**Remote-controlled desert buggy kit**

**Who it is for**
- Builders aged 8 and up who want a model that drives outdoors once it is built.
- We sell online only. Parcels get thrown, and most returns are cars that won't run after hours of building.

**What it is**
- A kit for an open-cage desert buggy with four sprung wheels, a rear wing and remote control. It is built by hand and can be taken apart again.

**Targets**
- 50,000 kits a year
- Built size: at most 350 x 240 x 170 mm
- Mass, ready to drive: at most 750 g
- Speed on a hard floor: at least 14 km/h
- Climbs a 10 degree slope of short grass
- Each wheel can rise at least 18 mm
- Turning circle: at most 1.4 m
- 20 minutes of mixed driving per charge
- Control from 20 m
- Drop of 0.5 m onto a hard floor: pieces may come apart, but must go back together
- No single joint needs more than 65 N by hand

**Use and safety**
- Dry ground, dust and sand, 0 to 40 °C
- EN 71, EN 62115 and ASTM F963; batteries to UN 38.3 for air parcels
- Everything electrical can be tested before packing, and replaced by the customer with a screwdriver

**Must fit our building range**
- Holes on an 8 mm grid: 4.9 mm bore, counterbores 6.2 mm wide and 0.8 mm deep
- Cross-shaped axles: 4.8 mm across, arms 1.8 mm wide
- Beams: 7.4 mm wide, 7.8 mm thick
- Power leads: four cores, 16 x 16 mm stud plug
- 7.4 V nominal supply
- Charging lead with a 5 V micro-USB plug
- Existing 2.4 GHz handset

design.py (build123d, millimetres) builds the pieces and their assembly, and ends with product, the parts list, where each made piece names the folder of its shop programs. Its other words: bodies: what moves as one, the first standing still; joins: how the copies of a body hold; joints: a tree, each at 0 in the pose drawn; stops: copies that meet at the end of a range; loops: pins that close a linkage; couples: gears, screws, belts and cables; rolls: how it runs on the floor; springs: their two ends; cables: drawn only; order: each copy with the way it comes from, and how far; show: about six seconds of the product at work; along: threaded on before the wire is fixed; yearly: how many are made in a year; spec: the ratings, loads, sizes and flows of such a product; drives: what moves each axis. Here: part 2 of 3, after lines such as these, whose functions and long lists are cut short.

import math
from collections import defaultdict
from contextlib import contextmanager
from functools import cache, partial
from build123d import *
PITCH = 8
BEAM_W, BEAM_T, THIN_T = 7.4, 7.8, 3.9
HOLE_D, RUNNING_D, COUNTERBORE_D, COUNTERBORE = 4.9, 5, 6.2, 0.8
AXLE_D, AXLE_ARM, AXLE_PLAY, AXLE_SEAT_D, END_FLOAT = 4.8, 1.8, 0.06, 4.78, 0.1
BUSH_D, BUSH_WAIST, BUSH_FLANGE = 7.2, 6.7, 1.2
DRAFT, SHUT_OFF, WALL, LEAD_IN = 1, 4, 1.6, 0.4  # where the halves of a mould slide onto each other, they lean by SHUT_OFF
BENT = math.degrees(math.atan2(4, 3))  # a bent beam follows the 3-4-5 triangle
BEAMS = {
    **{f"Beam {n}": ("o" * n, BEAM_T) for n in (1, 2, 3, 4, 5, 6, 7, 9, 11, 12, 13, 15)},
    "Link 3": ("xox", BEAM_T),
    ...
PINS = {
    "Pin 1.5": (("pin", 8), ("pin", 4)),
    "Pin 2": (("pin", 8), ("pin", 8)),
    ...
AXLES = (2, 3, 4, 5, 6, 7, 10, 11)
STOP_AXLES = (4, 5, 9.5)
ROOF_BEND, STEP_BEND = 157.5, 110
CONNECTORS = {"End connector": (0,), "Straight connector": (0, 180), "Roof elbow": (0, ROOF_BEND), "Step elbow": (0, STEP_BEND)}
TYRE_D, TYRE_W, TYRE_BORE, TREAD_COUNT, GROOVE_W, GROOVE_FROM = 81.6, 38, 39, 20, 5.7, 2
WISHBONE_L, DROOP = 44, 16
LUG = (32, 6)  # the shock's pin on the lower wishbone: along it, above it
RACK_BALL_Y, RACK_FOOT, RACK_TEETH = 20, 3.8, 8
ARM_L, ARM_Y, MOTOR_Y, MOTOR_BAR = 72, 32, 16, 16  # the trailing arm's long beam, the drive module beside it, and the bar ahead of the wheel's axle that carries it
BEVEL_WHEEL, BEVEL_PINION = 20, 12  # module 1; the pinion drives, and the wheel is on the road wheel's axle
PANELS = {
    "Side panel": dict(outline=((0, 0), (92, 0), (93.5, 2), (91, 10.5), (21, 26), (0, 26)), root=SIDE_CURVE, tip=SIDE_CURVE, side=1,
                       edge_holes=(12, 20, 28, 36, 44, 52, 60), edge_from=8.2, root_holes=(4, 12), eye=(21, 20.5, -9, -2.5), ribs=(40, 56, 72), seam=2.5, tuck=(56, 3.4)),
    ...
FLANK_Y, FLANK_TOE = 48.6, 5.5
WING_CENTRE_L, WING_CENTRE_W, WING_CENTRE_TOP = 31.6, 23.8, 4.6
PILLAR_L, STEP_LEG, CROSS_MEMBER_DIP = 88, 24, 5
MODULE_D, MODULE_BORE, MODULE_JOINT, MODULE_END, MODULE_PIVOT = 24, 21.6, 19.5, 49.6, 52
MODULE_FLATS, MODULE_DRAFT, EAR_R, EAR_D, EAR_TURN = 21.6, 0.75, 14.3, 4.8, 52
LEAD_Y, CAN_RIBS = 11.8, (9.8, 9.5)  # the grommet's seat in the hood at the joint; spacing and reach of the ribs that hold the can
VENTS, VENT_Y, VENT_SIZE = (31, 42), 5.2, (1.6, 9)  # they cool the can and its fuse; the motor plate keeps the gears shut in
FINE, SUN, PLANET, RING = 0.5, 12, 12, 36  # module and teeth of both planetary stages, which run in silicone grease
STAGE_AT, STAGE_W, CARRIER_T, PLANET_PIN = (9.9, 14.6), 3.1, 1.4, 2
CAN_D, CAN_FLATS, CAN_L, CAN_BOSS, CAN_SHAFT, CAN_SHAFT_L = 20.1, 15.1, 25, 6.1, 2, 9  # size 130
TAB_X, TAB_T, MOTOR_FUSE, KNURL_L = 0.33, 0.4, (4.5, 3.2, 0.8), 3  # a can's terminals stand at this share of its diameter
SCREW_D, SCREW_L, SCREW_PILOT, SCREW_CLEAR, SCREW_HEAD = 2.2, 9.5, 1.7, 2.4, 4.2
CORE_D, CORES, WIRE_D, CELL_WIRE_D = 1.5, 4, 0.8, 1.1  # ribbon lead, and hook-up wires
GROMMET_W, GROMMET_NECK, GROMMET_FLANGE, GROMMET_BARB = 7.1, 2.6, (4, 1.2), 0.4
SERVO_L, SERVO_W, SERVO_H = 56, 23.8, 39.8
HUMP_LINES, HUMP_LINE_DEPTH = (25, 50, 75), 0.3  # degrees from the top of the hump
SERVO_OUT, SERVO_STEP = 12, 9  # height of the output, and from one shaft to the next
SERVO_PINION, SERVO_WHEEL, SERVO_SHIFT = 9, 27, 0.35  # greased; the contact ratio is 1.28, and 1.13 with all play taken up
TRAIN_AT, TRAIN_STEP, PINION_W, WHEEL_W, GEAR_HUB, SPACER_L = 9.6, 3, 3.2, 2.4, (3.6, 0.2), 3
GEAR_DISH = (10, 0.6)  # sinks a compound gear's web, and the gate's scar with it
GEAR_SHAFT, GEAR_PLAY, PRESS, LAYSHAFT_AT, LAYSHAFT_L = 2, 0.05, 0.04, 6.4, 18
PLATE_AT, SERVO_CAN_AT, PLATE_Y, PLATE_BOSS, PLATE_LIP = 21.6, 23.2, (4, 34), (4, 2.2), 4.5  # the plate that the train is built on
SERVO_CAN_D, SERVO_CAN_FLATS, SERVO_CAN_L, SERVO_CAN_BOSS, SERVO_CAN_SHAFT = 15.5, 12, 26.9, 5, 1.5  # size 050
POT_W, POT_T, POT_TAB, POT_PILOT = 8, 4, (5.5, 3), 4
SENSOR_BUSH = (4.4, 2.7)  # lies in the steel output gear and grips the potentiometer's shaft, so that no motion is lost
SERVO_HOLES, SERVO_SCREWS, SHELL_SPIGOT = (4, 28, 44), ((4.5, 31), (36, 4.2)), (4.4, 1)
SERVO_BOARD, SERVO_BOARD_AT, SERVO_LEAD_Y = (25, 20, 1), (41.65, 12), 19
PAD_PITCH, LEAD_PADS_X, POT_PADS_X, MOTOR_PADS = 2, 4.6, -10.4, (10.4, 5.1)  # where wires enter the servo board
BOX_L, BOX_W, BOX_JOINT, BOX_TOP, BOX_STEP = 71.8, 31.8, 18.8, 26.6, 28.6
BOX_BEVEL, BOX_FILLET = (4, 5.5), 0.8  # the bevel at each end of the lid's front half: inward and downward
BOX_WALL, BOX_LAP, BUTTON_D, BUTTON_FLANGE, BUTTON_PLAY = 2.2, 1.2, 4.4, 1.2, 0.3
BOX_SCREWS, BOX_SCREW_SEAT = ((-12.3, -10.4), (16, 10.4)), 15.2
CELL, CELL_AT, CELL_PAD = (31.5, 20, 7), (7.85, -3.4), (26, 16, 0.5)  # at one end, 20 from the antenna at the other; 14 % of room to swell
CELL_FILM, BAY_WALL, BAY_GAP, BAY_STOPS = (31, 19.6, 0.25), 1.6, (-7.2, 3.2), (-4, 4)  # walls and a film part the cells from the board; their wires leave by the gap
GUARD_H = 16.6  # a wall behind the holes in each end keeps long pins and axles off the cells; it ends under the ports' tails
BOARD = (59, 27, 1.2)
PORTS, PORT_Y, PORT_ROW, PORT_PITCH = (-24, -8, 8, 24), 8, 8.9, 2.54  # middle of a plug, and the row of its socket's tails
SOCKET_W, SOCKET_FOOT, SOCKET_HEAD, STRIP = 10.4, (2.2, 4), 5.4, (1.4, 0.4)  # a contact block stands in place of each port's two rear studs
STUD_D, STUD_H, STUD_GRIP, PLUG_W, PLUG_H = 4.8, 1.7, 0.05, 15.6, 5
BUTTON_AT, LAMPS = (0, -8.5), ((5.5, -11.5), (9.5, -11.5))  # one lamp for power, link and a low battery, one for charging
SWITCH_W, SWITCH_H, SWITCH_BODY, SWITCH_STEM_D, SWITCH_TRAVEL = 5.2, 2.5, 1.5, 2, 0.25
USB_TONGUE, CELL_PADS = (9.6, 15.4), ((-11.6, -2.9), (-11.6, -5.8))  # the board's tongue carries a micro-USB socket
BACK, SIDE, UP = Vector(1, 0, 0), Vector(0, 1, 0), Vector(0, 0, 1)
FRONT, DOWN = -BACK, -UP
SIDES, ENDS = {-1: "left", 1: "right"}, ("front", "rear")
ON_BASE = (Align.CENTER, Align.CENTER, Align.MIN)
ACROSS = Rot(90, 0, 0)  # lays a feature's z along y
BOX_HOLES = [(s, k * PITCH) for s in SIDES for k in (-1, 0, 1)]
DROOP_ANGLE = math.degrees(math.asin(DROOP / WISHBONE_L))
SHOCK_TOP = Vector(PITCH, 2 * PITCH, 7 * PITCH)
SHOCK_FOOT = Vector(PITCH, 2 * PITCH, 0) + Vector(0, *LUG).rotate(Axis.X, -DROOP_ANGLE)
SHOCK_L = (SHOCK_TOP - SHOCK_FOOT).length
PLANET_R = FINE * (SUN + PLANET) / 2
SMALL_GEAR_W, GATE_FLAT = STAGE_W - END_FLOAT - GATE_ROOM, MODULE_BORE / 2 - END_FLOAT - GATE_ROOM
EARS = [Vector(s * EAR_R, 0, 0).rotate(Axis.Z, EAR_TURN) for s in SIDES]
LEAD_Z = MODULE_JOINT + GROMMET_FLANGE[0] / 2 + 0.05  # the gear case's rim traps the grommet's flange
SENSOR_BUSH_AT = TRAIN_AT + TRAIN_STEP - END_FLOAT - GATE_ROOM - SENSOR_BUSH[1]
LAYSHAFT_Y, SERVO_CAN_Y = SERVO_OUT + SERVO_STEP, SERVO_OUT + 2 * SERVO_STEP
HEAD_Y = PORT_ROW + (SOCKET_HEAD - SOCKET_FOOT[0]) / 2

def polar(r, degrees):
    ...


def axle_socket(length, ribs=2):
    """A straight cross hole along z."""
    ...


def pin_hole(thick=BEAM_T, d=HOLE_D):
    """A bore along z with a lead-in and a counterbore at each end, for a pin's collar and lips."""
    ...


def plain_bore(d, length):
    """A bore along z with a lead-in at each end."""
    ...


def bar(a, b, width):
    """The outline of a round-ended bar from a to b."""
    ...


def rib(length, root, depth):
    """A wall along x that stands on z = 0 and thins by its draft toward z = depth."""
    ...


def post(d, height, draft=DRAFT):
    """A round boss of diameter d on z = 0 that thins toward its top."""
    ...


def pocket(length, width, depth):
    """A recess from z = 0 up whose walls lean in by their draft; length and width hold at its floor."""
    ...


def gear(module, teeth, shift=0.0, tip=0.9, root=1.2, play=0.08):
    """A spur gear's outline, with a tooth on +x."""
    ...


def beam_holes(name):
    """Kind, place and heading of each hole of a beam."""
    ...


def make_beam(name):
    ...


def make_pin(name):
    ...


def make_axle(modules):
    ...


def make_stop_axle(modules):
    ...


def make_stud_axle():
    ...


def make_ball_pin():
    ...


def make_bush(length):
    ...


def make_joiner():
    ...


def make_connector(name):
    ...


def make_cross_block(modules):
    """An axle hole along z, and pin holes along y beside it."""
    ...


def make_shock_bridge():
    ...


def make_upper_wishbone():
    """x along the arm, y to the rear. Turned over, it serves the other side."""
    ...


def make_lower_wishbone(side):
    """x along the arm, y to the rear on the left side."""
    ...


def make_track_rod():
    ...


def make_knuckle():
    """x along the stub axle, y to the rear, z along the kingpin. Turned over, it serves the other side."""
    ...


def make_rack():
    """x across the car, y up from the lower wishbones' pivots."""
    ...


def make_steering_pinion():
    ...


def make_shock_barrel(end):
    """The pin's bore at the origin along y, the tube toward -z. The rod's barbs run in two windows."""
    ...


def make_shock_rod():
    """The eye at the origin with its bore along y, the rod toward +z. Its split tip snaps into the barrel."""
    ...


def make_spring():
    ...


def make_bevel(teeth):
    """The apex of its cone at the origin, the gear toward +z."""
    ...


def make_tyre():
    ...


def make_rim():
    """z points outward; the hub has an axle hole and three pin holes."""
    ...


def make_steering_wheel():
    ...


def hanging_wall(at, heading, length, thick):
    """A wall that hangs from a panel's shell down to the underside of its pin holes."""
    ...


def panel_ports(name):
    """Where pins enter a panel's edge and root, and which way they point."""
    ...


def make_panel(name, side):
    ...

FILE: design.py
@cache
def make_wing_centre():
    """x along the wing's chord, y across the car."""
    l, w, top = WING_CENTRE_L / 2, WING_CENTRE_W / 2, WING_CENTRE_TOP
    with BuildPart() as centre:
        for s in SIDES:
            for depth, thick in ((0.6, 2.6), (6.25, 1.5)):  # each pin runs through two walls
                add(hanging_wall((0, s * (w + END_FLOAT - depth)), 0, 2 * l + 2, thick))
        with BuildSketch(Plane.XZ):
            with Locations((0, top)):
                Rectangle(2 * l + 2, top - 1, align=(Align.CENTER, Align.MAX))
            with Locations((0, top - 1.3)):
                RectangleRounded(2 * l - 2.8, PITCH, 1.8, align=(Align.CENTER, Align.MAX), mode=Mode.SUBTRACT)
        extrude(amount=w + 1, both=True)
        with BuildSketch(Plane.XZ):
            Polygon((0.1 - l, -BEAM_T / 2), (l - 0.1, -BEAM_T / 2), (l, 1), (l - 0.1, top), (0.1 - l, top), (-l, 1), align=None)
            fillet([v for v in vertices() if abs(v.X) < l - 0.05], 3)
        extrude(amount=w, both=True, mode=Mode.INTERSECT)
        with Locations(*[(0, s * PITCH * 0.8, top) for s in SIDES]):
            Box(2 * l, 1, 0.4, mode=Mode.SUBTRACT)
        with Locations(*[Pos(k * PITCH, s * (w + END_FLOAT)) * ACROSS for k in (-1.5, -0.5, 0.5, 1.5) for s in SIDES]):
            Cylinder(HOLE_D / 2, 2 * (PITCH - 0.7), mode=Mode.SUBTRACT)
            Cylinder(COUNTERBORE_D / 2, 2 * (COUNTERBORE + END_FLOAT), mode=Mode.SUBTRACT)
    return centre.part


# ======== Drive module: a can motor and two planetary stages ========

def screw_ears():
    return bar(*EARS, EAR_D)


def keyed_disc(play):
    """The outline of what lies in the gear case without turning; with play, it has a flat for its gate."""
    with BuildSketch() as outline:
        Circle(MODULE_BORE / 2 - play)
        Rectangle(2.6 - 2 * play, MODULE_BORE + 2 - 2 * play, rotation=EAR_TURN - 90)
        if play > 0:
            with Locations((GATE_FLAT, 0)):
                Rectangle(WALL, PITCH, align=(Align.MIN, Align.CENTER), mode=Mode.SUBTRACT)
    return outline.sketch


@cache
def make_gear_case():
    joint, shoulder = Plane.XY.offset(MODULE_JOINT), STAGE_AT[0] - 0.1
    with BuildPart() as case:
        with BuildSketch(joint):
            Circle(MODULE_D / 2)
        extrude(amount=END_FLOAT - MODULE_JOINT, taper=MODULE_DRAFT)
        extrude(joint * screw_ears(), shoulder - 1.4 - MODULE_JOINT, taper=MODULE_DRAFT)
        extrude(joint * keyed_disc(-0.08), shoulder - MODULE_JOINT, taper=MODULE_DRAFT, mode=Mode.SUBTRACT)
        with BuildSketch(Plane.XY.offset(shoulder)):
            Circle(MODULE_BORE / 2 - 0.7)
        extrude(amount=WALL - shoulder, taper=DRAFT, mode=Mode.SUBTRACT)
        with Locations(*[(s * PITCH, 0, 1) for s in SIDES]):
            add(post(7.1, PITCH - 1.95))
        with Locations(*[(s * PITCH, 0, PITCH / 2) for s in SIDES]):
            add(split(pin_hole(), Plane.XY.offset(3.05), Keep.BOTTOM, Mode.PRIVATE), mode=Mode.SUBTRACT)
        with Locations(*[(s * PITCH, 0, PITCH - 1) for s in SIDES]):
            add(post(5.8, shoulder - PITCH + 1.1, -DRAFT), mode=Mode.SUBTRACT)  # room for the pins' lips
        Cylinder(BUSH_D / 2 + 0.1, 2 * WALL + 1, mode=Mode.SUBTRACT)
        with Locations(*[ear + UP * MODULE_JOINT for ear in EARS]):
            add(post(SCREW_PILOT + 0.1, 8.2, MODULE_DRAFT), rotation=(180, 0, 0), mode=Mode.SUBTRACT)
    return case.part


def lead_notch():
    """Open toward the joint, so that the motor case slides over a lead that is already soldered on."""
    return Pos(0, LEAD_Y + WALL / 2, MODULE_JOINT) * pocket(GROMMET_W + 0.1, 2 * WALL, LEAD_Z + GROMMET_NECK / 2 + 0.05 - MODULE_JOINT)


def vent_slots(side, length=PITCH):
    """The slots in one side of the motor case, from clear of its inner ribs outward."""
    with BuildPart() as slots:
        with Locations(*[(side * (CAN_FLATS + length) / 2, s * VENT_Y, z) for s in SIDES for z in VENTS]):
            Box(length, *VENT_SIZE)
    return slots.solids()


@cache
def make_motor_case():
    joint, floor = Plane.XY.offset(MODULE_JOINT), MODULE_END - WALL
    can_end = MODULE_JOINT + CAN_L + 0.1
    with BuildPart() as case:
        with BuildSketch(joint):
            Circle(MODULE_D / 2)
            Rectangle(2 * MODULE_D, MODULE_FLATS, mode=Mode.INTERSECT)
        extrude(amount=MODULE_PIVOT + PITCH - MODULE_JOINT, taper=MODULE_DRAFT)
        with BuildSketch(Plane.YZ):
            with Locations((0, MODULE_END / 2)):
                Rectangle(2 * MODULE_D, MODULE_END)
            add(bar((0, MODULE_END - 2), (0, MODULE_PIVOT), BEAM_W))
            fillet([v for v in vertices() if abs(v.X) < BEAM_W and abs(v.Y - MODULE_END) < 0.01], WALL / 2)
        extrude(amount=MODULE_D, both=True, mode=Mode.INTERSECT)
        with BuildSketch(joint):
            Circle(MODULE_D / 2 + 0.1)
            add(screw_ears())
        extrude(amount=2.5)
        with Locations((0, LEAD_Y - WALL, MODULE_JOINT)):  # the hood over the grommet
            add(pocket(GROMMET_W + 2 * WALL, 4 * WALL - 0.1, GROMMET_FLANGE[0] + WALL))
        with Locations((0, LEAD_Y - 2 * WALL, MODULE_JOINT)):
            add(pocket(GROMMET_W + 0.1, 4 * WALL, GROMMET_FLANGE[0] + 0.1), mode=Mode.SUBTRACT)
        add(lead_notch(), mode=Mode.SUBTRACT)
        with BuildSketch(joint):
            Circle(CAN_D / 2 + 0.45)
            Rectangle(2 * MODULE_D, MODULE_FLATS - 2 * WALL, mode=Mode.INTERSECT)
        extrude(amount=floor - MODULE_JOINT, taper=MODULE_DRAFT, mode=Mode.SUBTRACT)
        fillet(edges().filter_by_position(Axis.Z, floor - 0.01, floor + 0.01), WALL / 2)
        for z, inner, thick in ((MODULE_JOINT + 3, CAN_FLATS / 2 - 0.02, 1.7), (can_end, 4.6, 1.3)):  # ribs that hold the can's flats, and its end
            with BuildSketch(Plane.XY.offset(floor + 0.5)):
                with GridLocations(CAN_RIBS[0], inner + CAN_RIBS[1], 2, 2):
                    Rectangle(thick, CAN_RIBS[1] - inner)
            extrude(amount=z - floor - 0.5, taper=MODULE_DRAFT)
        add([slot for s in SIDES for slot in vent_slots(s)], mode=Mode.SUBTRACT)
        with Locations(Location((0, 0, MODULE_PIVOT), (0, 90, 0))):
            add(plain_bore(RUNNING_D, MODULE_D - WALL), mode=Mode.SUBTRACT)
        with Locations(*[ear + UP * MODULE_JOINT for ear in EARS]):
            Cylinder(SCREW_CLEAR / 2, 6, mode=Mode.SUBTRACT)
    return case.part


@cache
def make_ring_gear():
    width = STAGE_AT[1] + STAGE_W - STAGE_AT[0] + 0.15
    with BuildPart() as ring:
        extrude(Plane.XY.offset(width / 2) * keyed_disc(0.06), width / 2, both=True, taper=MODULE_DRAFT)
        extrude(Rot(0, 0, 180 / RING) * gear(FINE, RING, tip=1.15, root=0.55, play=-0.08), width, mode=Mode.SUBTRACT)
    return ring.part


@cache
def make_motor_plate():
    with BuildPart() as plate:
        extrude(keyed_disc(0.03), WALL)
        Cylinder(CAN_BOSS / 2 + 0.05, PITCH, mode=Mode.SUBTRACT)
    return plate.part


@cache
def make_small_gear(teeth, bore):
    with BuildPart() as small:
        extrude(gear(FINE, teeth, SERVO_SHIFT * (teeth == SERVO_PINION)), SMALL_GEAR_W)
        Cylinder(bore / 2, PITCH, mode=Mode.SUBTRACT)
    return small.part


def planet_disc(top):
    """A carrier's disc under z = top, with three planet pins on it."""
    with BuildPart() as disc:
        with Locations((0, 0, top - CARRIER_T)):
            Cylinder(PLANET_R + 2, CARRIER_T, align=ON_BASE)
        with Locations((0, 0, top)), PolarLocations(PLANET_R, 3):
            Cylinder(PLANET_PIN / 2 - 0.05, STAGE_W, align=ON_BASE)
    return disc.part


@cache
def make_carrier():
    """Carries the first stage's planets, and is the second stage's sun."""
    with BuildPart() as carrier:
        add(planet_disc(STAGE_AT[1] - 0.1))
        extrude(Plane.XY.offset(STAGE_AT[0]) * gear(FINE, SUN), STAGE_W + 0.2)
        Cylinder(CAN_SHAFT / 2 + 0.1, 40, mode=Mode.SUBTRACT)
    return carrier.part


@cache
def make_output_carrier():
    top = STAGE_AT[0] - 0.1
    with BuildPart() as carrier:
        add(planet_disc(top))
        with Locations(Location((0, 0, top - 1), (180, 0, 0))):
            add(post(BUSH_D + 1.1, top - 1.1 - WALL))
        with Locations((0, 0, 0.2)):
            Cylinder(BUSH_D / 2, WALL, align=ON_BASE)
        add(axle_socket(2 * PITCH + 0.2), mode=Mode.SUBTRACT)
    return carrier.part


@cache
def make_can(d, flats, length, boss):
    """A bought motor without its shaft: its front on z = 0, the can toward -z."""
    with BuildPart() as can:
        for size, start, end in ((0, 0, 5 - length), (1, 5 - length, -length)):
            with BuildSketch(Plane.XY.offset(start)):
                Circle((d - size) / 2)
                Rectangle(d + 1, flats - size, mode=Mode.INTERSECT)
            extrude(amount=end - start)
        Cylinder(boss / 2, WALL, align=ON_BASE)
        with Locations((0, 0, -length)):
            Cylinder(boss / 2, 3)
            with GridLocations(2 * TAB_X * d, 0, 2, 1):
                Box(TAB_T, 2, 6)
        Cylinder((CAN_SHAFT if d == CAN_D else SERVO_CAN_SHAFT) / 2 + 0.02, 6, mode=Mode.SUBTRACT)
    return can.part


@cache
def make_shaft(d, length, buried=0.0, knurl_at=None):
    with BuildPart() as shaft:
        with Locations((0, 0, -buried)):
            Cylinder(d / 2, length + buried, align=ON_BASE)
        chamfer(shaft.edges().filter_by(GeomType.CIRCLE), 0.15)
        if knurl_at:
            with BuildSketch(Plane.XY.offset(knurl_at)):
                Polygon(*(polar(d / 2 + (-0.15 if k % 2 else 0.025), 15 * k) for k in range(24)), align=None)
            extrude(amount=KNURL_L - 0.4)
    return shaft.part


@cache
def make_capacitor():
    """A disc capacitor whose leads lie against the two terminals of a can motor."""
    reach = TAB_X * CAN_D - TAB_T / 2
    with BuildPart() as capacitor:
        with Locations((0, -5.4)):
            Cylinder(1.9, 1.8)
        with BuildSketch():
            for s in SIDES:
                with Locations((s * reach / 2, -3.7)):
                    Rectangle(reach, 0.5)
                with Locations((s * (reach - 0.25), -1.5)):
                    Rectangle(0.5, 4.6)
        extrude(amount=0.25, both=True)
    return capacitor.part


@cache
def make_grommet():
    """Moulded on a ribbon lead. Its flange stands on z = 0, inside a wall that lies toward -z."""
    neck, (flange, thick), outside = GROMMET_NECK / 2, GROMMET_FLANGE, -WALL - 0.2
    half = ((neck - 0.1, outside - 0.8), (neck + GROMMET_BARB, outside), (neck, outside), (neck, 0), (flange / 2, 0), (flange / 2, thick))
    with BuildPart() as grommet:
        with BuildSketch(Plane.YZ):
            Polygon(*half, *((-y, z) for y, z in half[::-1]), align=None)
        extrude(amount=GROMMET_W / 2, both=True)
        Box(CORES * CORE_D + 0.1, CORE_D + 0.1, PITCH, mode=Mode.SUBTRACT)
    return grommet.part


@cache
def make_screw():
    with BuildPart() as screw:
        with BuildSketch(Plane.XZ):
            Polygon((0, -SCREW_L), (0.2, -SCREW_L), (SCREW_D / 2, 1.76 - SCREW_L), (SCREW_D / 2, 0), (SCREW_HEAD / 2, 0), (SCREW_HEAD / 2, 1.06),
                    (1.4, 1.8), (0, 1.8), align=None)
        revolve()
        with Locations((0, 0, 1.8)), PolarLocations(0, 2, angular_range=180):
            Box(2, 0.5, 2, mode=Mode.SUBTRACT)
    return screw.part


# ======== Servo: a small motor, four spur stages, a potentiometer and a board ========

def servo_half(inset):
    """Half the servo's body, x along it, y up, z out from the joint."""
    w, hump, lean = SERVO_W / 2 - inset, SERVO_H - SERVO_W / 2, 0.2
    with BuildPart() as half:
        with BuildSketch(Plane.YZ):
            with BuildLine():
                Polyline((hump + w, 0), (inset, 0), (inset + lean, w), (hump, w))
                RadiusArc((hump, w), (hump + w, 0), w)
            make_face()
        extrude(amount=SERVO_L)
        with BuildSketch(Plane.XZ):
            start, end = inset + END_FLOAT, SERVO_L - inset - END_FLOAT
            Polygon((start, 0), (end, 0), (end - lean, w + 1), (start + lean, w + 1), align=None)
        extrude(amount=-SERVO_H - 1, mode=Mode.INTERSECT)
    return half.part


def along_servo(start, y):
    return Plane((start, y, 0), x_dir=UP, z_dir=BACK)


@cache
def make_servo_shell(side):
    w, can_end = SERVO_W / 2, SERVO_CAN_AT + SERVO_CAN_L
    inward = lambda x, y, z=w: Pos(x, y, z) * Rot(180, 0, 0)
    with BuildPart() as fittings:
        for start, end, low, high, reach in ((7.4, TRAIN_AT - 0.1, 0, SERVO_H, w), (LAYSHAFT_AT - 1.1, TRAIN_AT - 1, LAYSHAFT_Y - 2, LAYSHAFT_Y + 2, w),
                                             (PLATE_AT - 1.5, PLATE_AT, 0, SERVO_H, PLATE_LIP), (SERVO_CAN_AT, 25.1, 0, SERVO_H, w), (SERVO_CAN_AT + POT_T, 29.1, 0, 15, w),
                                             (can_end - 1.2, can_end + WALL, 22, SERVO_H, w), (32.3, 33.8, 9, 15, 3.5), (49.3, 50.8, 9, 15, 3.5)):
            with Locations(inward((start + end) / 2, (low + high) / 2) * Rot(0, 0, 90)):
                add(rib(high - low, end - start, reach))
        with Locations(*[inward(x, PITCH / 2) for x in SERVO_HOLES]):
            add(post(BEAM_W + 0.2, PITCH - 1.05))
        with Locations(*[inward(x, y) for x, y in SERVO_SCREWS]):
            add(post(6.8, w))
        add(servo_half(WALL / 2), mode=Mode.INTERSECT)
    with BuildPart() as shell:
        add(servo_half(0))
        add(servo_half(WALL), mode=Mode.SUBTRACT)
        add(fittings.part)
        with Locations(Pos(-0.6, SERVO_H - w) * Rot(0, 90 + DRAFT, 0)):  # the round badge on the hump
            Cylinder(8.5, 1.2, align=ON_BASE)
        split(bisect_by=Plane.XY)
        with BuildSketch(Plane.YZ):  # lines along the hump, each with one wall that leans clear of the mould's draw
            for heading in HUMP_LINES:
                root = BACK * (SERVO_H - w) + polar(w - HUMP_LINE_DEPTH, heading)
                Polygon(root, root + polar(2, heading - 45), root + polar(2, max(95, heading + 45)), align=None)
        extrude(amount=SERVO_L, mode=Mode.SUBTRACT)
        for start, end, y, d in ((-1, TRAIN_AT, SERVO_OUT, BUSH_D + GEAR_PLAY), (LAYSHAFT_AT - 0.1, TRAIN_AT, LAYSHAFT_Y, GEAR_SHAFT + 0.04),
                                 (PLATE_AT, 26, LAYSHAFT_Y, PLATE_BOSS[0] + 0.04), (can_end - 1, can_end + 3, SERVO_CAN_Y, SERVO_CAN_BOSS + 0.4)):
            with Locations(along_servo(start, y).location):
                Cylinder(d / 2, end - start, align=ON_BASE, mode=Mode.SUBTRACT)
        with BuildPart(mode=Mode.SUBTRACT):
            with Locations((SERVO_CAN_AT + SERVO_CAN_L / 2, SERVO_CAN_Y)):
                add(pocket(SERVO_CAN_L + 0.04, SERVO_CAN_FLATS + 0.02, PITCH))
                Cylinder(SERVO_CAN_D / 2 + 0.05, SERVO_L, rotation=(0, 90, 0), mode=Mode.INTERSECT)
        for at, size in (((can_end + 1, SERVO_CAN_Y), (4, 2.6, 6)), ((SERVO_CAN_AT + POT_T / 2, SERVO_OUT), (POT_T + 0.04, POT_W + 0.04, POT_W / 2 + 0.05)),
                         (SERVO_BOARD_AT, (SERVO_BOARD[0] - 2, SERVO_BOARD[2] + 0.04, SERVO_BOARD[1] / 2 + 0.05))):  # terminals, potentiometer, board
            with Locations(at):
                add(pocket(*size), mode=Mode.SUBTRACT)
        with Locations((SERVO_L, SERVO_LEAD_Y)):
            Box(5, GROMMET_NECK + 0.1, GROMMET_W + 0.1, mode=Mode.SUBTRACT)
        with Locations(*[(x, PITCH / 2, w - BEAM_T / 2) for x in SERVO_HOLES]):
            add(pin_hole(), mode=Mode.SUBTRACT)
            with Locations((0, 0, -BEAM_T / 2 + COUNTERBORE)):
                add(post(COUNTERBORE_D + 0.1, 5, -DRAFT), rotation=(180, 0, 0), mode=Mode.SUBTRACT)
        with Locations(*SERVO_SCREWS):  # a spigot round each screw lines the halves up
            if side < 0:
                add(post(SHELL_SPIGOT[0] + 0.04, SHELL_SPIGOT[1] + 0.1), mode=Mode.SUBTRACT)
                add(post(SCREW_PILOT + 0.1, 8.5, MODULE_DRAFT), mode=Mode.SUBTRACT)
            else:
                add(post(*SHELL_SPIGOT, 6), rotation=(180, 0, 0))
                Cylinder(SCREW_CLEAR / 2, 6, mode=Mode.SUBTRACT)
                with Locations((0, 0, 2)):
                    add(post(SCREW_HEAD + 0.3, w, -DRAFT), mode=Mode.SUBTRACT)
    return shell.part if side < 0 else mirror(shell.part, Plane.XY)


@cache
def make_gear_plate():
    """y up from the servo's underside. The potentiometer, the layshaft and the motor are pressed into it, which sets the gears' distances."""
    w, hump, thick, (low, high) = SERVO_W / 2 - WALL - 0.1, SERVO_H - SERVO_W / 2, SERVO_CAN_AT - PLATE_AT, PLATE_Y
    with BuildPart() as plate:
        with BuildSketch():
            Polygon((-w, low), (w, low), (w, hump), (w - 2.1, high), (2.1 - w, high), (-w, hump), align=None)
        extrude(amount=thick)
        with Locations((0, LAYSHAFT_Y, thick)):
            Cylinder(PLATE_BOSS[0] / 2, PLATE_BOSS[1], align=ON_BASE)
        for y, d, depth in ((SERVO_OUT, POT_PILOT, thick), (SERVO_CAN_Y, SERVO_CAN_BOSS, thick), (LAYSHAFT_Y, GEAR_SHAFT, LAYSHAFT_AT + LAYSHAFT_L - PLATE_AT)):
            with Locations((0, y)):
                Cylinder((d - PRESS) / 2, depth, align=ON_BASE, mode=Mode.SUBTRACT)
        chamfer([e for e in plate.edges().filter_by(GeomType.CIRCLE) if abs(e.arc_center.Z - thick * (abs(e.arc_center.Y - LAYSHAFT_Y) > 1)) < 0.01], 0.3)
    return plate.part


@cache
def make_compound_gear():
    with BuildPart() as compound:
        extrude(gear(FINE, SERVO_PINION, SERVO_SHIFT), PINION_W)
        extrude(Plane.XY.offset(PINION_W) * gear(FINE, SERVO_WHEEL, -SERVO_SHIFT), WHEEL_W)
        with Locations((0, 0, PINION_W + WHEEL_W - GEAR_DISH[1])):
            add(post(*GEAR_DISH, -SHUT_OFF), mode=Mode.SUBTRACT)
            Cylinder(GEAR_HUB[0] / 2, GEAR_DISH[1] + GEAR_HUB[1], align=ON_BASE)
        Cylinder((GEAR_SHAFT + GEAR_PLAY) / 2, 20, mode=Mode.SUBTRACT)
    return compound.part


@cache
def make_gear_spacer():
    with BuildPart() as spacer:
        Cylinder(GEAR_HUB[0] / 2 - 0.05, SPACER_L, align=ON_BASE)
        Cylinder((GEAR_SHAFT + GEAR_PLAY) / 2, PITCH, mode=Mode.SUBTRACT)
    return spacer.part


def flatted(d):
    with BuildSketch() as section:
        Circle(d / 2)
        with Locations((d - 0.3, 0)):
            Rectangle(d, d, mode=Mode.SUBTRACT)
    return section.sketch


@cache
def make_servo_output():
    back = TRAIN_AT + TRAIN_STEP - 0.1
    with BuildPart() as output:
        extrude(Plane.XY.offset(TRAIN_AT) * gear(FINE, SERVO_WHEEL, -SERVO_SHIFT), back - TRAIN_AT)
        with Locations(Location((0, 0, TRAIN_AT), (180, 0, 0))):
            Cylinder(BUSH_D / 2, TRAIN_AT - 0.2, align=ON_BASE)
        add(axle_socket(2 * PITCH + 0.2), mode=Mode.SUBTRACT)
        extrude(Plane.XY.offset(SENSOR_BUSH_AT) * flatted(SENSOR_BUSH[0] - PRESS), PITCH, mode=Mode.SUBTRACT)
    return output.part


@cache
def make_sensor_bush():
    d, length = SENSOR_BUSH
    with BuildPart() as bush:
        with BuildSketch(Plane.XZ):  # with a lead-in for the gear at one end, and for the shaft at the other
            Polygon((0, 0), (d / 2 - LEAD_IN, 0), (d / 2, LEAD_IN), (d / 2, length), (GEAR_SHAFT / 2 + 0.2, length), (0, length - GEAR_SHAFT / 2 - 0.2), align=None)
        revolve()
        extrude(flatted(d), length, mode=Mode.INTERSECT)
        extrude(flatted(GEAR_SHAFT - PRESS), length, mode=Mode.SUBTRACT)
    return bush.part


@cache
def make_potentiometer():
    with BuildPart() as pot:
        Box(POT_W, POT_W, POT_T, align=ON_BASE)
        Cylinder(POT_PILOT / 2, 2 * (SERVO_CAN_AT - PLATE_AT))
        with Locations((-POT_TAB[0] / 2, 0, POT_TAB[1])), GridLocations(0, PAD_PITCH, 1, 3):
            Box(POT_TAB[0], 0.8, 0.3)
        Cylinder(GEAR_SHAFT / 2 + 0.02, POT_T, mode=Mode.SUBTRACT)
    return pot.part


@cache
def make_potentiometer_shaft():
    reach = SERVO_CAN_AT - TRAIN_AT
    with BuildPart() as shaft:
        extrude(Plane.XY.offset(-reach) * flatted(GEAR_SHAFT), TRAIN_STEP)
        with Locations((0, 0, TRAIN_STEP - reach)):
            Cylinder(GEAR_SHAFT / 2, reach - TRAIN_STEP + POT_T / 2 - 0.1, align=ON_BASE)
    return shaft.part


@cache
def make_servo_board():
    with BuildPart() as board:
        Box(*SERVO_BOARD, align=ON_BASE)
    return board.part


# ======== Control box: two cells, the receiver board and four ports ========

def box_outline(inset, z):
    with BuildSketch(Plane.XY.offset(z)) as outline:
        RectangleRounded(BOX_L - 2 * inset, BOX_W - 2 * inset, 2.7 - inset)
    return outline.sketch


def footed_rib(length, top):
    """A wall along x that rises from the box's floor with a fillet on each side."""
    with BuildPart() as wall:
        with BuildSketch(Plane.XY.offset(1)):
            Rectangle(length, BAY_WALL)
        extrude(amount=top - 1, taper=MODULE_DRAFT)
        Box(length, BAY_WALL + 3 * BOX_FILLET, WALL, align=ON_BASE)
        fillet([edge for edge in edges().filter_by(Axis.X) if abs(edge.center().Z - WALL) < 0.01 and abs(edge.center().Y) < BAY_WALL], BOX_FILLET)
    return wall.part


@cache
def make_box_base():
    end, inside = BOX_L / 2 + END_FLOAT, (BOX_L / 2 - WALL, BOX_W / 2 - WALL)
    near, far, back = (CELL_AT[0] - (CELL[0] + BAY_WALL) / 2 - 0.1, CELL_AT[0] + (CELL[0] + BAY_WALL) / 2 + 0.1, CELL_AT[1] + (CELL[1] + BAY_WALL) / 2 + 0.1)
    walls = [((near - 0.4, back), (far, back)), ((near, -inside[1]), (near, BAY_GAP[0])), ((near, BAY_GAP[1]), (near, back + 0.4)),
             ((-2 * PITCH, PORT_ROW + WALL), (-2 * PITCH, inside[1])), *(((s * far, y), (s * inside[0], y)) for s in SIDES for y in BAY_STOPS)]
    with BuildPart() as base:
        extrude(box_outline(0, BOX_JOINT), -BOX_JOINT, taper=MODULE_DRAFT)
        extrude(box_outline(BOX_WALL, BOX_JOINT), WALL - BOX_JOINT, taper=MODULE_DRAFT, mode=Mode.SUBTRACT)
        fillet(edges().filter_by_position(Axis.Z, WALL - 0.01, WALL + 0.01), BOX_FILLET)
        with Locations(*[Location((s * (end - 6.25), 0, 0), 90) for s in SIDES]):
            add(footed_rib(BOX_W - 3, BEAM_T + 0.7))
        with Locations(*[Location((s * far, 0, 0), 90) for s in SIDES]):
            add(footed_rib(BOX_W - 3, GUARD_H))
        for a, b in ((Vector(a), Vector(b)) for a, b in walls):  # the cells' bay, and ribs; the board lies on them
            with Locations(Location((a + b) / 2, 90 * (a.X == b.X))):
                add(footed_rib((b - a).length, BOX_JOINT))
        with Locations(*[(x, y, 1) for x, y in BOX_SCREWS]):
            add(post(7.1, BOX_JOINT - 1, MODULE_DRAFT))
        with Locations(*BOX_SCREWS):
            add(post(SCREW_HEAD + 0.7, BOX_SCREW_SEAT, MODULE_DRAFT), mode=Mode.SUBTRACT)
            Cylinder(SCREW_CLEAR / 2, 2 * BOX_TOP, mode=Mode.SUBTRACT)
        for s, y in BOX_HOLES:
            with Locations(Location((s * end, y, BEAM_T / 2), (0, 90, 0))):
                Cylinder(HOLE_D / 2, 2 * (PITCH - 0.7), mode=Mode.SUBTRACT)
                Cylinder(COUNTERBORE_D / 2, 2 * (COUNTERBORE + END_FLOAT), mode=Mode.SUBTRACT)
            with Locations((s * (end - 7.6), y, 1)):
                Box(1.1, 4, WALL, align=ON_BASE, mode=Mode.SUBTRACT)  # room for the pin's lip
        extrude(box_outline(BOX_WALL / 2 - 0.03, BOX_JOINT) - box_outline(BOX_WALL + 0.15, BOX_JOINT), -BOX_LAP - 0.1, mode=Mode.SUBTRACT)  # the lid laps into this
    return base.part


def front_studs():
    return Locations(*[(s * PITCH / 2, -PITCH / 2) for s in SIDES])


def lid_bevels(inset):
    """What the bevels take off the ends of the lid's front half, or off a hollow that lies inset under them."""
    inward, down = BOX_BEVEL
    with BuildPart() as bevels:
        with BuildSketch(Plane.XZ.offset(-inset)):
            for s in SIDES:
                foot = Vector(s * (BOX_L / 2 - inset * math.hypot(inward, down) / down), BOX_TOP - down)
                Polygon(*(foot, foot + Vector(-s * inward, down) * 2, foot + Vector(s * PITCH, 2 * down), foot + BACK * s * PITCH)[::-s], align=None)
        extrude(amount=BOX_W)
    return bevels.part


@cache
def make_box_lid():
    board_top = BOX_JOINT + BOARD[2]
    with BuildPart() as hollow:
        with BuildSketch(Plane.XY.offset(BOX_JOINT - BOX_LAP)):
            Rectangle(BOX_L - 2 * BOX_WALL, BOX_W - 2 * BOX_WALL)
        extrude(amount=BOX_STEP - WALL - BOX_JOINT + BOX_LAP, taper=MODULE_DRAFT)
        with Locations((0, WALL, BOX_TOP - WALL)):
            Box(BOX_L, BOX_W, PITCH, align=(Align.CENTER, Align.MAX, Align.MIN), mode=Mode.SUBTRACT)
        add(lid_bevels(WALL), mode=Mode.SUBTRACT)
        fillet([edge for edge in edges() if edge.center().Z > BOX_JOINT and abs(edge.center().Y - WALL) > 0.01], BOX_FILLET)
    with BuildPart() as lid:
        extrude(box_outline(0, BOX_JOINT), BOX_STEP - BOX_JOINT, taper=MODULE_DRAFT)
        extrude(box_outline(BOX_WALL / 2 + 0.03, BOX_JOINT), -BOX_LAP, taper=DRAFT)
        with Locations((0, 0, BOX_TOP)):
            Box(BOX_L, BOX_W, PITCH, align=(Align.CENTER, Align.MAX, Align.MIN), mode=Mode.SUBTRACT)
        add(lid_bevels(0), mode=Mode.SUBTRACT)
        with BuildSketch(Plane.XY.offset(BOX_TOP)):  # a shallow thumb field at each end
            with Locations(*[(s * 21, -8) for s in SIDES]):
                RectangleRounded(15, 11, 3)
        extrude(amount=-0.3, mode=Mode.SUBTRACT)
        add(hollow.part, mode=Mode.SUBTRACT)
        for at, roof in zip(BOX_SCREWS, (BOX_TOP, BOX_STEP)):
            with Locations(Location((*at, roof - 1), (180, 0, 0))):
                add(post(5, roof - 1 - board_top))
        with Locations(*[(x, y, board_top) for x, y in BOX_SCREWS]):
            add(post(SCREW_PILOT + 0.1, BOX_SCREW_SEAT + SCREW_L + 0.5 - board_top, MODULE_DRAFT), mode=Mode.SUBTRACT)
        with Locations(*[(x, PORT_Y, BOX_STEP) for x in PORTS]):
            with Locations((0, HEAD_Y - PORT_Y)):
                Box(SOCKET_W + 0.2, SOCKET_HEAD + 0.2, 2 * (WALL + BOX_FILLET), mode=Mode.SUBTRACT)
            with front_studs():
                Cylinder(STUD_D / 2, STUD_H, align=ON_BASE)
        for at, d in ((BUTTON_AT, BUTTON_D + 0.3), *((at, 2) for at in LAMPS)):
            with Locations((*at, BOX_TOP)):
                Cylinder(d / 2, 2 * WALL + 0.1, mode=Mode.SUBTRACT)
        with BuildSketch(Plane.XZ.offset(-BOX_W / 2)):  # for the micro-USB charging socket
            half = USB_TONGUE[0] / 2 + 0.3
            Polygon((-half, BOX_JOINT - BOX_LAP), (half, BOX_JOINT - BOX_LAP), (half - 0.1, board_top + 3.4), (0.1 - half, board_top + 3.4), align=None)
        extrude(amount=BOX_WALL + 0.4, mode=Mode.SUBTRACT)
    return lid.part

@cache
def make_button():
    with BuildPart() as button:
        flange = BOX_TOP - WALL - BOX_JOINT - BOARD[2] - SWITCH_H - BUTTON_FLANGE - BUTTON_PLAY
        Cylinder(1.5, flange, align=ON_BASE)
        with Locations((0, 0, flange)):
            Cylinder(BUTTON_D / 2 + 1.2, BUTTON_FLANGE, align=ON_BASE)
            Cylinder(BUTTON_D / 2, BUTTON_FLANGE + BUTTON_PLAY + 2.5, align=ON_BASE)
    return button.part


@cache
def make_switch():
    with BuildPart() as switch:
        Box(SWITCH_W, SWITCH_W, SWITCH_BODY, align=ON_BASE)
        with Locations((0, 0, SWITCH_BODY / 3)):
            Cylinder(SWITCH_STEM_D / 2 + 0.03, SWITCH_H, align=ON_BASE, mode=Mode.SUBTRACT)
    return switch.part


def port_pins():
    return GridLocations(PORT_PITCH, 0, 4, 1)


def receiver_outline():
    with BuildSketch() as outline:
        Rectangle(*BOARD[:2])
        Rectangle(*USB_TONGUE, align=(Align.CENTER, Align.MIN))
        fillet(vertices(), 0.6)
    return outline.sketch


@cache
def make_receiver_board():
    with BuildPart() as board:
        extrude(receiver_outline(), BOARD[2])
        with Locations(*BOX_SCREWS):
            Cylinder(SCREW_CLEAR / 2, PITCH, mode=Mode.SUBTRACT)
        with Locations(*[(x, PORT_ROW) for x in PORTS]), port_pins():
            Cylinder(0.5, PITCH, mode=Mode.SUBTRACT)
    return board.part


@cache
def make_port_socket():
    """The middle of its tails at the origin. Its four strips lie in grooves in the head's rear face."""
    top, middle = BOX_STEP + STUD_H - BOX_JOINT - BOARD[2], HEAD_Y - PORT_ROW
    with BuildPart() as socket:
        with Locations((0, middle, SOCKET_FOOT[1])):
            Box(SOCKET_W, SOCKET_HEAD, top - SOCKET_FOOT[1], align=ON_BASE)
        chamfer(socket.edges().group_by(Axis.Z)[-1], 0.3)
        Box(SOCKET_W, *SOCKET_FOOT, align=ON_BASE)
        with port_pins():
            Box(0.6, 0.4, 5)
            with Locations((0, middle + SOCKET_HEAD / 2, top)):
                Box(STRIP[0] + 0.2, 2 * STRIP[1], 2 * STUD_H, mode=Mode.SUBTRACT)
    return socket.part


@cache
def make_plug():
    """The square stud plug at the end of a ribbon lead, which leaves toward -y. Its strips lie in the pocket that takes the contact block."""
    with BuildPart() as plug:
        Box(PLUG_W, PLUG_W, PLUG_H, align=ON_BASE)
        chamfer(plug.edges().group_by(Axis.Z)[-1], 0.4)
        with front_studs():
            Box(STUD_D - STUD_GRIP, STUD_D - STUD_GRIP, 2 * STUD_H + 0.4, mode=Mode.SUBTRACT)
        with Locations((0, HEAD_Y - PORT_Y)):
            Box(SOCKET_W + 0.2, SOCKET_HEAD + 0.2, 2 * STUD_H + 0.4, mode=Mode.SUBTRACT)
            with Locations((0, SOCKET_HEAD / 2, 0.3)), port_pins():
                Box(STRIP[0], 2 * STRIP[1], STUD_H, align=ON_BASE)
        with Locations((0, 0, PLUG_H)), GridLocations(PITCH, 0, 2, 1):
            Box(3.4, 1.4, 1.6, mode=Mode.SUBTRACT)
    return plug.part


@cache
def make_block(length, width, height, edge=0.0):
    """A bought cell, pad, film or fuse."""
    with BuildPart() as block:
        Box(length, width, height, align=ON_BASE)
        if edge:
            fillet(block.edges().filter_by(Axis.X), edge)
    return block.part


# ======== The kit's shapes: how each is built, what it is made of, and where other pieces plug into it ========

ABS, ACETAL, NYLON, STEEL = "ABS", "acetal (POM)", "PA6", "alloy steel 42CrMo4"
ORIGIN, TRAVEL = Vector(0, 0, 0), 60


class Shape:
    """holes: (kind, middle, axis); stems: (kind, from, to) along z. Kind "o" is a pin or its hole, "x" an axle or its hole."""

    def __init__(self, make, material=ABS, holes=(), stems=(), **entry):
        self.make, self.material, self.holes, self.stems, self.entry = make, material, holes, stems, entry


def bought(make, name, material, finish, grams=None, **more):
    return Shape(make, material, bought=name, finish=finish, **({"grams": grams} if grams else {}), **more)


def panel_holes(name, side):
    flip = lambda v: v if side == PANELS[name]["side"] else Vector(-v.X, v.Y, v.Z)
    return [("o", flip(at + way * PITCH / 2), way) for at, way in panel_ports(name)]


KIND = {"pin": "o", "axle": "x"}
DRIVE_MOTOR = "brushed DC motor 130, carbon brushes, 7.4 V, 32000 rpm and 0.25 A idle, 14 mN m and 7 A at stall, knurled shaft"
SERVO_MOTOR = "brushed DC motor 050, 7.4 V, 7000 rpm, 5 mN m and 0.7 A at stall, knurled shaft"
POT = "rotary potentiometer 8 mm, 5k linear, D shaft 2"
SWITCH = "SMD tact switch 5.2 x 5.2 x 2.5, 12 V 50 mA, with its own snap dome, 1.6 N"
SHAPES = {
    **{name: Shape(partial(make_beam, name), holes=[(kind, at, UP) for kind, at, _ in beam_holes(name)]) for name in BEAMS},
    **{name: Shape(partial(make_pin, name), ACETAL, stems=[(KIND[a], -below, 0), (KIND[b], 0, above)]) for name, ((a, below), (b, above), *_) in PINS.items()},
    **{f"Axle {n}": Shape(partial(make_axle, n), ACETAL, stems=[("x", -n * PITCH / 2, n * PITCH / 2)]) for n in AXLES},
    **{f"Stop axle {n}": Shape(partial(make_stop_axle, n), ACETAL, stems=[("x", 0, n * PITCH)]) for n in STOP_AXLES},
    **{name: Shape(partial(make_connector, name), holes=[("o", ORIGIN, UP), *(("x", polar(PITCH + 1, a), polar(1, a)) for a in headings)]) for name, headings in CONNECTORS.items()},
    **{f"Cross block {n}": Shape(partial(make_cross_block, n), holes=[("x", ORIGIN, UP), *(("o", BACK * k * PITCH, SIDE) for k in range(1, n))]) for n in (2, 3)},
    "Stud axle 2": Shape(make_stud_axle, ACETAL, stems=[("x", 0, 2 * PITCH)]),
    "Ball pin": Shape(make_ball_pin, ACETAL, stems=[("x", -PITCH, PITCH / 2)]),
    "Bush": Shape(partial(make_bush, BEAM_T), holes=[("x", ORIGIN, UP)]),
    "Half bush": Shape(partial(make_bush, THIN_T), holes=[("x", ORIGIN, UP)]),
    "Axle joiner": Shape(make_joiner, holes=[("x", UP * s * PITCH / 2, UP) for s in SIDES]),
    "Shock bridge": Shape(make_shock_bridge, holes=[*(("o" if k % 2 else "x", BACK * k * PITCH, UP) for k in range(-2, 3)), ("x", SIDE * PITCH, BACK)]),
    "Upper wishbone": Shape(make_upper_wishbone, ACETAL),
    "Track rod": Shape(make_track_rod, ACETAL),
    "Knuckle": Shape(make_knuckle, NYLON),
    "Rack": Shape(make_rack, ACETAL, holes=[("x", Vector(s * RACK_BALL_Y, PITCH), SIDE) for s in SIDES]),
    "Steering pinion": Shape(make_steering_pinion, NYLON, holes=[("x", ORIGIN, UP)]),
    **{f"{end.title()} shock barrel": Shape(partial(make_shock_barrel, end)) for end in ENDS},
    "Shock rod": Shape(make_shock_rod, ACETAL, holes=[("o", ORIGIN, SIDE)]),
    "Spring": Shape(make_spring, "stainless steel 304", finish="stainless steel"),
    "Bevel wheel": Shape(partial(make_bevel, BEVEL_WHEEL), NYLON, holes=[("x", UP * PITCH, UP)]),
    "Bevel pinion": Shape(partial(make_bevel, BEVEL_PINION), ACETAL, holes=[("x", UP * 10, UP)]),
    "Tyre": Shape(make_tyre, "TPE", finish="#2b2927 rubber"),
    "Rim": Shape(make_rim, holes=[("x", ORIGIN, UP)]),
    "Steering wheel": Shape(make_steering_wheel, holes=[("x", DOWN * 5, UP)]),
    "Wing centre": Shape(make_wing_centre, holes=[("o", Vector(k, s) * PITCH, SIDE) for k in (-1.5, -0.5, 0.5, 1.5) for s in SIDES]),
    **{f"{name} {hand}": Shape(partial(make_panel, name, s), holes=panel_holes(name, s)) for name in PANELS for s, hand in SIDES.items()},
    **{f"Lower wishbone {hand}": Shape(partial(make_lower_wishbone, s), ACETAL, holes=[("x", ORIGIN, SIDE), ("o", Vector(LUG[0], 0, LUG[1]), SIDE)]) for s, hand in SIDES.items()},
    "Gear case": Shape(make_gear_case, ACETAL, holes=[("o", Vector(s * PITCH, 0, PITCH / 2), UP) for s in SIDES]),
    "Motor case": Shape(make_motor_case),
    "Ring gear": Shape(make_ring_gear, NYLON),
    "Motor plate": Shape(make_motor_plate),
    "Sun gear": Shape(partial(make_small_gear, SUN, CAN_SHAFT - PRESS), NYLON),
    "Planet gear": Shape(partial(make_small_gear, PLANET, PLANET_PIN + 0.1), ACETAL),
    "Planet carrier": Shape(make_carrier, NYLON),
    "Output carrier": Shape(make_output_carrier, NYLON, holes=[("x", UP * PITCH / 2, UP)]),
    **{f"Servo shell {hand}": Shape(partial(make_servo_shell, s), holes=[("o", Vector(x, PITCH / 2, -s * PITCH), UP) for x in SERVO_HOLES]) for s, hand in SIDES.items()},
    "Servo pinion": Shape(partial(make_small_gear, SERVO_PINION, SERVO_CAN_SHAFT - PRESS), NYLON),
    "Gear plate": Shape(make_gear_plate, NYLON),
    "Gear spacer": Shape(make_gear_spacer, NYLON),
    "Sensor bush": Shape(make_sensor_bush, NYLON),
    "Compound gear": Shape(make_compound_gear, ACETAL),
    "Steel compound gear": Shape(make_compound_gear, STEEL, finish="steel"),  # the last stage takes the servo's stall
    "Servo output gear": Shape(make_servo_output, STEEL, holes=[("x", UP * PITCH / 2, UP)], finish="steel"),
    "Box base": Shape(make_box_base, holes=[("o", Vector(s * (BOX_L - BEAM_T) / 2, y, BEAM_T / 2), BACK) for s, y in BOX_HOLES]),
    "Box lid": Shape(make_box_lid),
    "Power button": Shape(make_button),
    "Receiver board": Shape(make_receiver_board, "FR4", finish="green"),
    "Servo board": Shape(make_servo_board, "FR4", finish="green"),
    "Drive motor": bought(partial(make_can, CAN_D, CAN_FLATS, CAN_L, CAN_BOSS), DRIVE_MOTOR, "steel", "zinc steel", 18),
    "Drive motor shaft": bought(partial(make_shaft, CAN_SHAFT, CAN_SHAFT_L, 2.9, 2), DRIVE_MOTOR, "steel", "steel"),
    "Servo motor": bought(partial(make_can, SERVO_CAN_D, SERVO_CAN_FLATS, SERVO_CAN_L, SERVO_CAN_BOSS), SERVO_MOTOR, "steel", "zinc steel", 15),
    "Servo motor shaft": bought(partial(make_shaft, SERVO_CAN_SHAFT, 4.7, 2.9, 1.8), SERVO_MOTOR, "steel", "steel"),
    "Potentiometer": bought(make_potentiometer, POT, "PA6", "green plastic", 0.6),
    "Potentiometer shaft": bought(make_potentiometer_shaft, POT, "brass", "brass"),
    "Gear shaft": bought(partial(make_shaft, GEAR_SHAFT, LAYSHAFT_L), f"ISO2338 {GEAR_SHAFT}x{LAYSHAFT_L}", "steel", "steel"),
    "Capacitor": bought(make_capacitor, "ceramic disc capacitor 100 nF 50 V", "ceramic", "orange paint", 0.1),
    "Motor fuse": bought(partial(make_block, *MOTOR_FUSE), "resettable PTC fuse 1812, 1.5 A hold, 3 A trip, 12 V", "polymer", "black plastic", 0.1),
    "Screw": bought(make_screw, f"TAPPING {SCREW_D}x{SCREW_L}", "steel", "zinc steel"),
    "Cell": bought(partial(make_block, *CELL, 1.8), "lithium polymer pouch cell 702030, 3.7 V, 400 mAh, 15 C, with protection board (7 A cut-off) and thermistor", "foil pouch, lithium polymer", "silver foil", 10),
    "Cell pad": bought(partial(make_block, *CELL_PAD), "double-sided foam tape 26 x 16 x 0.5", "foam", "black foam", 0.1),
    "Cell film": bought(partial(make_block, *CELL_FILM), "self-adhesive insulating film 31 x 19.6 x 0.25, flame-retardant", "PC V0", "black plastic", 0.2),
    "Power switch": bought(make_switch, SWITCH, "PA6", "black plastic", 0.1),
    "Power switch stem": bought(partial(make_shaft, SWITCH_STEM_D, 0, SWITCH_H - SWITCH_BODY / 3 - SWITCH_TRAVEL), SWITCH, "brass", "brass"),
    "Port socket": bought(make_port_socket, "contact block for a 16 x 16 stud plug, four recessed strips, solder tails at 2.54 mm, 3 A", "PBT", "black plastic", 0.3),
    "Lead plug": bought(make_plug, "four-core ribbon lead with 16 x 16 stud plug, four recessed contact strips, 3 A", "ABS", "#85888a plastic", 3),
    "Lead grommet": bought(make_grommet, "strain-relief grommet, moulded on a four-core ribbon", "TPE", "black rubber", 0.1),
}
COLOURS = {"black": "#161618", "white": "#f4f2ee", "grey": "#a9abad", "dark": "#686b70", "blue": "#1f6fd0", "red": "#d8302a",
           "azure": "#4f9bd6", "tan": "#d6c08d", "green": "#2c9a4b", "natural": "#ece8dc"}


def shape_of(piece):
    """A piece is named by its shape and, if it is moulded in plastic, a colour."""
    return piece if piece in SHAPES else piece.rpartition(" ")[0]


class Kit:
    """Lays the pieces out in the booklet's order. Places are counted in holes on the grid in use."""

    def __init__(self):
        self.places, self.bodies, self.order, self.joins = defaultdict(list), defaultdict(list, frame=[]), [], []
        self.grid, self.body, self.steps = Location(), "frame", self.order

    @contextmanager
    def on(self, grid=None, body=None):
        before = self.grid, self.body
        self.grid, self.body = grid or self.grid, body or self.body
        yield
        self.grid, self.body = before

    @contextmanager
    def group(self, name, way, travel=TRAVEL):
        """What is put inside this is built aside, and then fitted as one from that way."""
        outer, self.steps = self.steps, []
        yield
        outer.append({"group": name, "steps": self.steps})
        self.steps = outer
        self.step([f"@{name}"], way, travel)

    def led(self, *moves):
        """The last step comes in round something: its straight moves, from its place outward."""
        self.steps[-1] = {"put": self.steps[-1]["put"], "path": [direction(self.grid, move, move.length) for move in moves]}

    def step(self, copies, way, travel=TRAVEL):
        moves = {"from": direction(self.grid, way), "travel": travel} if self.steps else {}
        self.steps.append({"put": copies, **moves})

    def put(self, piece, at, z, x=None, way=None, body=None, with_last=False, travel=TRAVEL):
        """The piece's origin goes to at, its z and x along the given directions; it comes from way, or else from its z."""
        x = x or (UP if abs(z.Z) < 0.5 else BACK)
        self.places[piece].append(self.grid * Plane(Vector(at) * PITCH, x_dir=x, z_dir=z).location)
        copy = f"{piece}-{len(self.places[piece])}"
        self.bodies[body or self.body].append(copy)
        if with_last:
            self.steps[-1]["put"].append(copy)
        else:
            self.step([copy], way or z, travel)
        return copy

    def angle(self, piece, corner, long, short, way):
        return self.put(piece, corner, long.cross(short), long, way)

    def plugged(self):
        """Every pin snaps into the pin holes that it stands in, and every axle is pressed into its axle holes."""
        holes, stems, joins = [], [], []
        for piece, places in self.places.items():
            shape = SHAPES[shape_of(piece)]
            for n, place in enumerate(places, 1):
                holes += [(f"{piece}-{n}", kind, point(place, at), direction(place, axis)) for kind, at, axis in shape.holes]
                stems += [(f"{piece}-{n}", kind, point(place, ORIGIN), direction(place, UP), start, end) for kind, start, end in shape.stems]
        dot = lambda a, b: sum(p * q for p, q in zip(a, b))
        for stem, kind, origin, axis, start, end in stems:
            for holder, hole_kind, middle, hole_axis in holes:
                if kind == hole_kind and abs(dot(axis, hole_axis)) > 0.999:
                    gap = [p - q for p, q in zip(middle, origin)]
                    along = dot(gap, axis)
                    join = [stem, holder, "snap" if kind == "o" else "press"]
                    if start < along < end and dot(gap, gap) - along**2 < 0.05 and join not in joins:
                        joins.append(join)
        return joins


def point(grid, at):
    return [round(v, 4) for v in (grid * Pos(at)).position]


def direction(grid, way, length=1):
    return [round(v * length, 6) for v in ((grid * Pos(way)).position - grid.position).normalized()]


def shifted(grid, back, up):
    """The same grid from another of its holes, in the car's middle plane."""
    return grid * Pos(back * PITCH, 0, up * PITCH)


def node(grid, back, up):
    return shifted(grid, back, up).position


def meeting(a, to_a, b, to_b, turn):
    """The point of the middle plane that lies to_a from a and to_b from b, above (turn = -1) or below the line from a to b."""
    span = (b - a).length
    return a + (b - a).normalized().rotate(Axis.Y, turn * math.degrees(math.acos((to_a**2 + span**2 - to_b**2) / (2 * to_a * span)))) * to_a


def aimed(a, b):
    """A grid at a whose x points to b, in the middle plane."""
    return Pos(a) * Rot(0, -math.degrees(math.atan2(b.Z - a.Z, b.X - a.X)), 0)


def holes(*mm):
    return Vector(*mm) / PITCH


# ======== The grids that the car is built on ========

# Holes of the nose's grid, counted back and up; then of the cabin's
CABIN_HOLE, PILLAR_HOLE, STAY_FOOT = (4, 4), (4, 5), (10, 2)
STAY_HEAD, PIVOT_HOLE, TOP_HOLE = (10, 0), (14, -1), (16, 9)  # a bent beam ties the servo to the seat
WING_HOLE, STRUT_HOLE, CROSS_HOLE, FRONT_HANGER_HOLE, REAR_HANGER_HOLE = (17, 9), (16, 6), (16, 7), (6, -1), (10, -1)
SHOCK_HOLE = (-1, 2)  # on a trailing arm, from the wheel's axle


def chassis(rake):
    """The grids of the nose, from between the lower wishbones' pivots, of the cabin, and of the trailing arms, from the rear axle."""
    nose = Pos(0, 0, TYRE_D / 2) * Rot(0, rake, 0) * Pos(0, 0, DROOP - PITCH)
    stay_l = beam_holes("Bent beam 4x4")[-1][1].length
    cabin = aimed(node(nose, *CABIN_HOLE), meeting(node(nose, *CABIN_HOLE), STAY_HEAD[0] * PITCH, node(nose, *STAY_FOOT), stay_l, -1))
    pivot, back, up = node(cabin, *PIVOT_HOLE), ARM_L + SHOCK_HOLE[0] * PITCH, SHOCK_HOLE[1] * PITCH
    shock_foot = meeting(pivot, math.hypot(back, up), node(cabin, *TOP_HOLE), SHOCK_L, 1)
    return nose, cabin, aimed(pivot, shock_foot) * Rot(0, math.degrees(math.atan2(up, back)), 0) * Pos(ARM_L, 0, 0)


RAKE = (chassis(0)[-1].position - UP * TYRE_D / 2).get_angle(BACK)  # on its wheels, the whole front axle leans back by 20 degrees
NOSE, CABIN, ARM = chassis(RAKE)
STAY = aimed(node(NOSE, *STAY_FOOT), node(CABIN, *STAY_HEAD)) * Rot(0, BENT / 2, 0)
ARM_PIVOT, REAR_SHOCK_FOOT = node(CABIN, *PIVOT_HOLE), node(ARM, *SHOCK_HOLE)
PILLAR_FOOT, CAGE_TOP = node(NOSE, *PILLAR_HOLE), node(CABIN, *TOP_HOLE)
ROOF_L = math.sqrt((CAGE_TOP - PILLAR_FOOT).length ** 2 - polar(PILLAR_L, ROOF_BEND).Y ** 2) + polar(PILLAR_L, ROOF_BEND).X
ROOF_KNEE = meeting(PILLAR_FOOT, PILLAR_L, CAGE_TOP, ROOF_L, -1)
PILLAR, ROOF = aimed(PILLAR_FOOT, ROOF_KNEE), aimed(ROOF_KNEE, CAGE_TOP)
STRUT_HEAD = meeting(node(CABIN, *WING_HOLE), math.hypot(2, 2) * PITCH, node(CABIN, *STRUT_HOLE), PITCH, -1)
STRUT = aimed(node(CABIN, *STRUT_HOLE), STRUT_HEAD)
WING = aimed(STRUT_HEAD, node(CABIN, *WING_HOLE)) * Rot(0, 45, 0) * Pos(3 * PITCH, 0, 0)
CROSS_MEMBER = shifted(CABIN, *CROSS_HOLE) * Rot(0, -CROSS_MEMBER_DIP, 0)
TOP_BAR = shifted(CABIN, *TOP_HOLE)
BUMPER = aimed(node(NOSE, -5.5 - 3 * math.cos(math.radians(BENT)), 1 + 3 * math.sin(math.radians(BENT))), node(NOSE, -5.5, 1))
HANGER_SPAN = (REAR_HANGER_HOLE[0] - FRONT_HANGER_HOLE[0]) * PITCH
HANGER_TILT = math.degrees(math.asin(PITCH / 2 / HANGER_SPAN))  # the front hanger stands half a hole higher on the sill than the rear one
HANGERS = shifted(CABIN, *REAR_HANGER_HOLE) * Rot(0, -HANGER_TILT, 0)
FRONT_HANGER = Vector(polar(-HANGER_SPAN, HANGER_TILT).X, 0, PITCH / 2)
SERVO = NOSE * Plane((4.5 * PITCH, 0, 3 * PITCH - SERVO_OUT), x_dir=BACK, z_dir=-SIDE).location
BOX = CABIN * Plane((13 * PITCH, 0, 2 * PITCH - BEAM_T / 2), x_dir=-SIDE, z_dir=UP).location


def wishbone_grid(s, up):
    """x along a front wishbone as it hangs, z square to it."""
    along = Vector(0, s, 0).rotate(Axis.X, -s * DROOP_ANGLE)
    return NOSE * Plane((0, s * 2 * PITCH, up * PITCH), x_dir=along, z_dir=UP.rotate(Axis.X, -s * DROOP_ANGLE)).location


def module_grid(s):
    """z from a drive module's nose to its tail, y up."""
    return ARM * Plane((-MOTOR_BAR - PITCH / 2, s * MOTOR_Y, 0), x_dir=-SIDE, z_dir=FRONT).location


def flank_grid(s):
    """x along the white sill from its first hole; it toes in toward the nose."""
    return HANGERS * Pos(-PITCH, s * FLANK_Y, PITCH) * Rot(0, 0, s * FLANK_TOE) * Pos(-8 * PITCH, 0, 0)


def sided(v, s):
    return Vector(v.X, s * v.Y, v.Z)


def shock_grid(s, end):
    """z from a shock's foot to its top, y along its eyes."""
    if end == "front":
        foot, top, eye = (*(Vector(point(NOSE, sided(v, s))) for v in (SHOCK_FOOT, SHOCK_TOP)), Vector(direction(NOSE, BACK)))
    else:
        foot, top, eye = REAR_SHOCK_FOOT + SIDE * s * 5 * PITCH, CAGE_TOP + SIDE * s * 5 * PITCH, SIDE * -s
    return Plane(foot, x_dir=eye.cross(top - foot), z_dir=top - foot).location


# ======== The build, step by step ========

kit = Kit()
put, angle, on, group, led = kit.put, kit.angle, kit.on, kit.group, kit.led
named = {}  # the copies that joints, stops and couples refer to
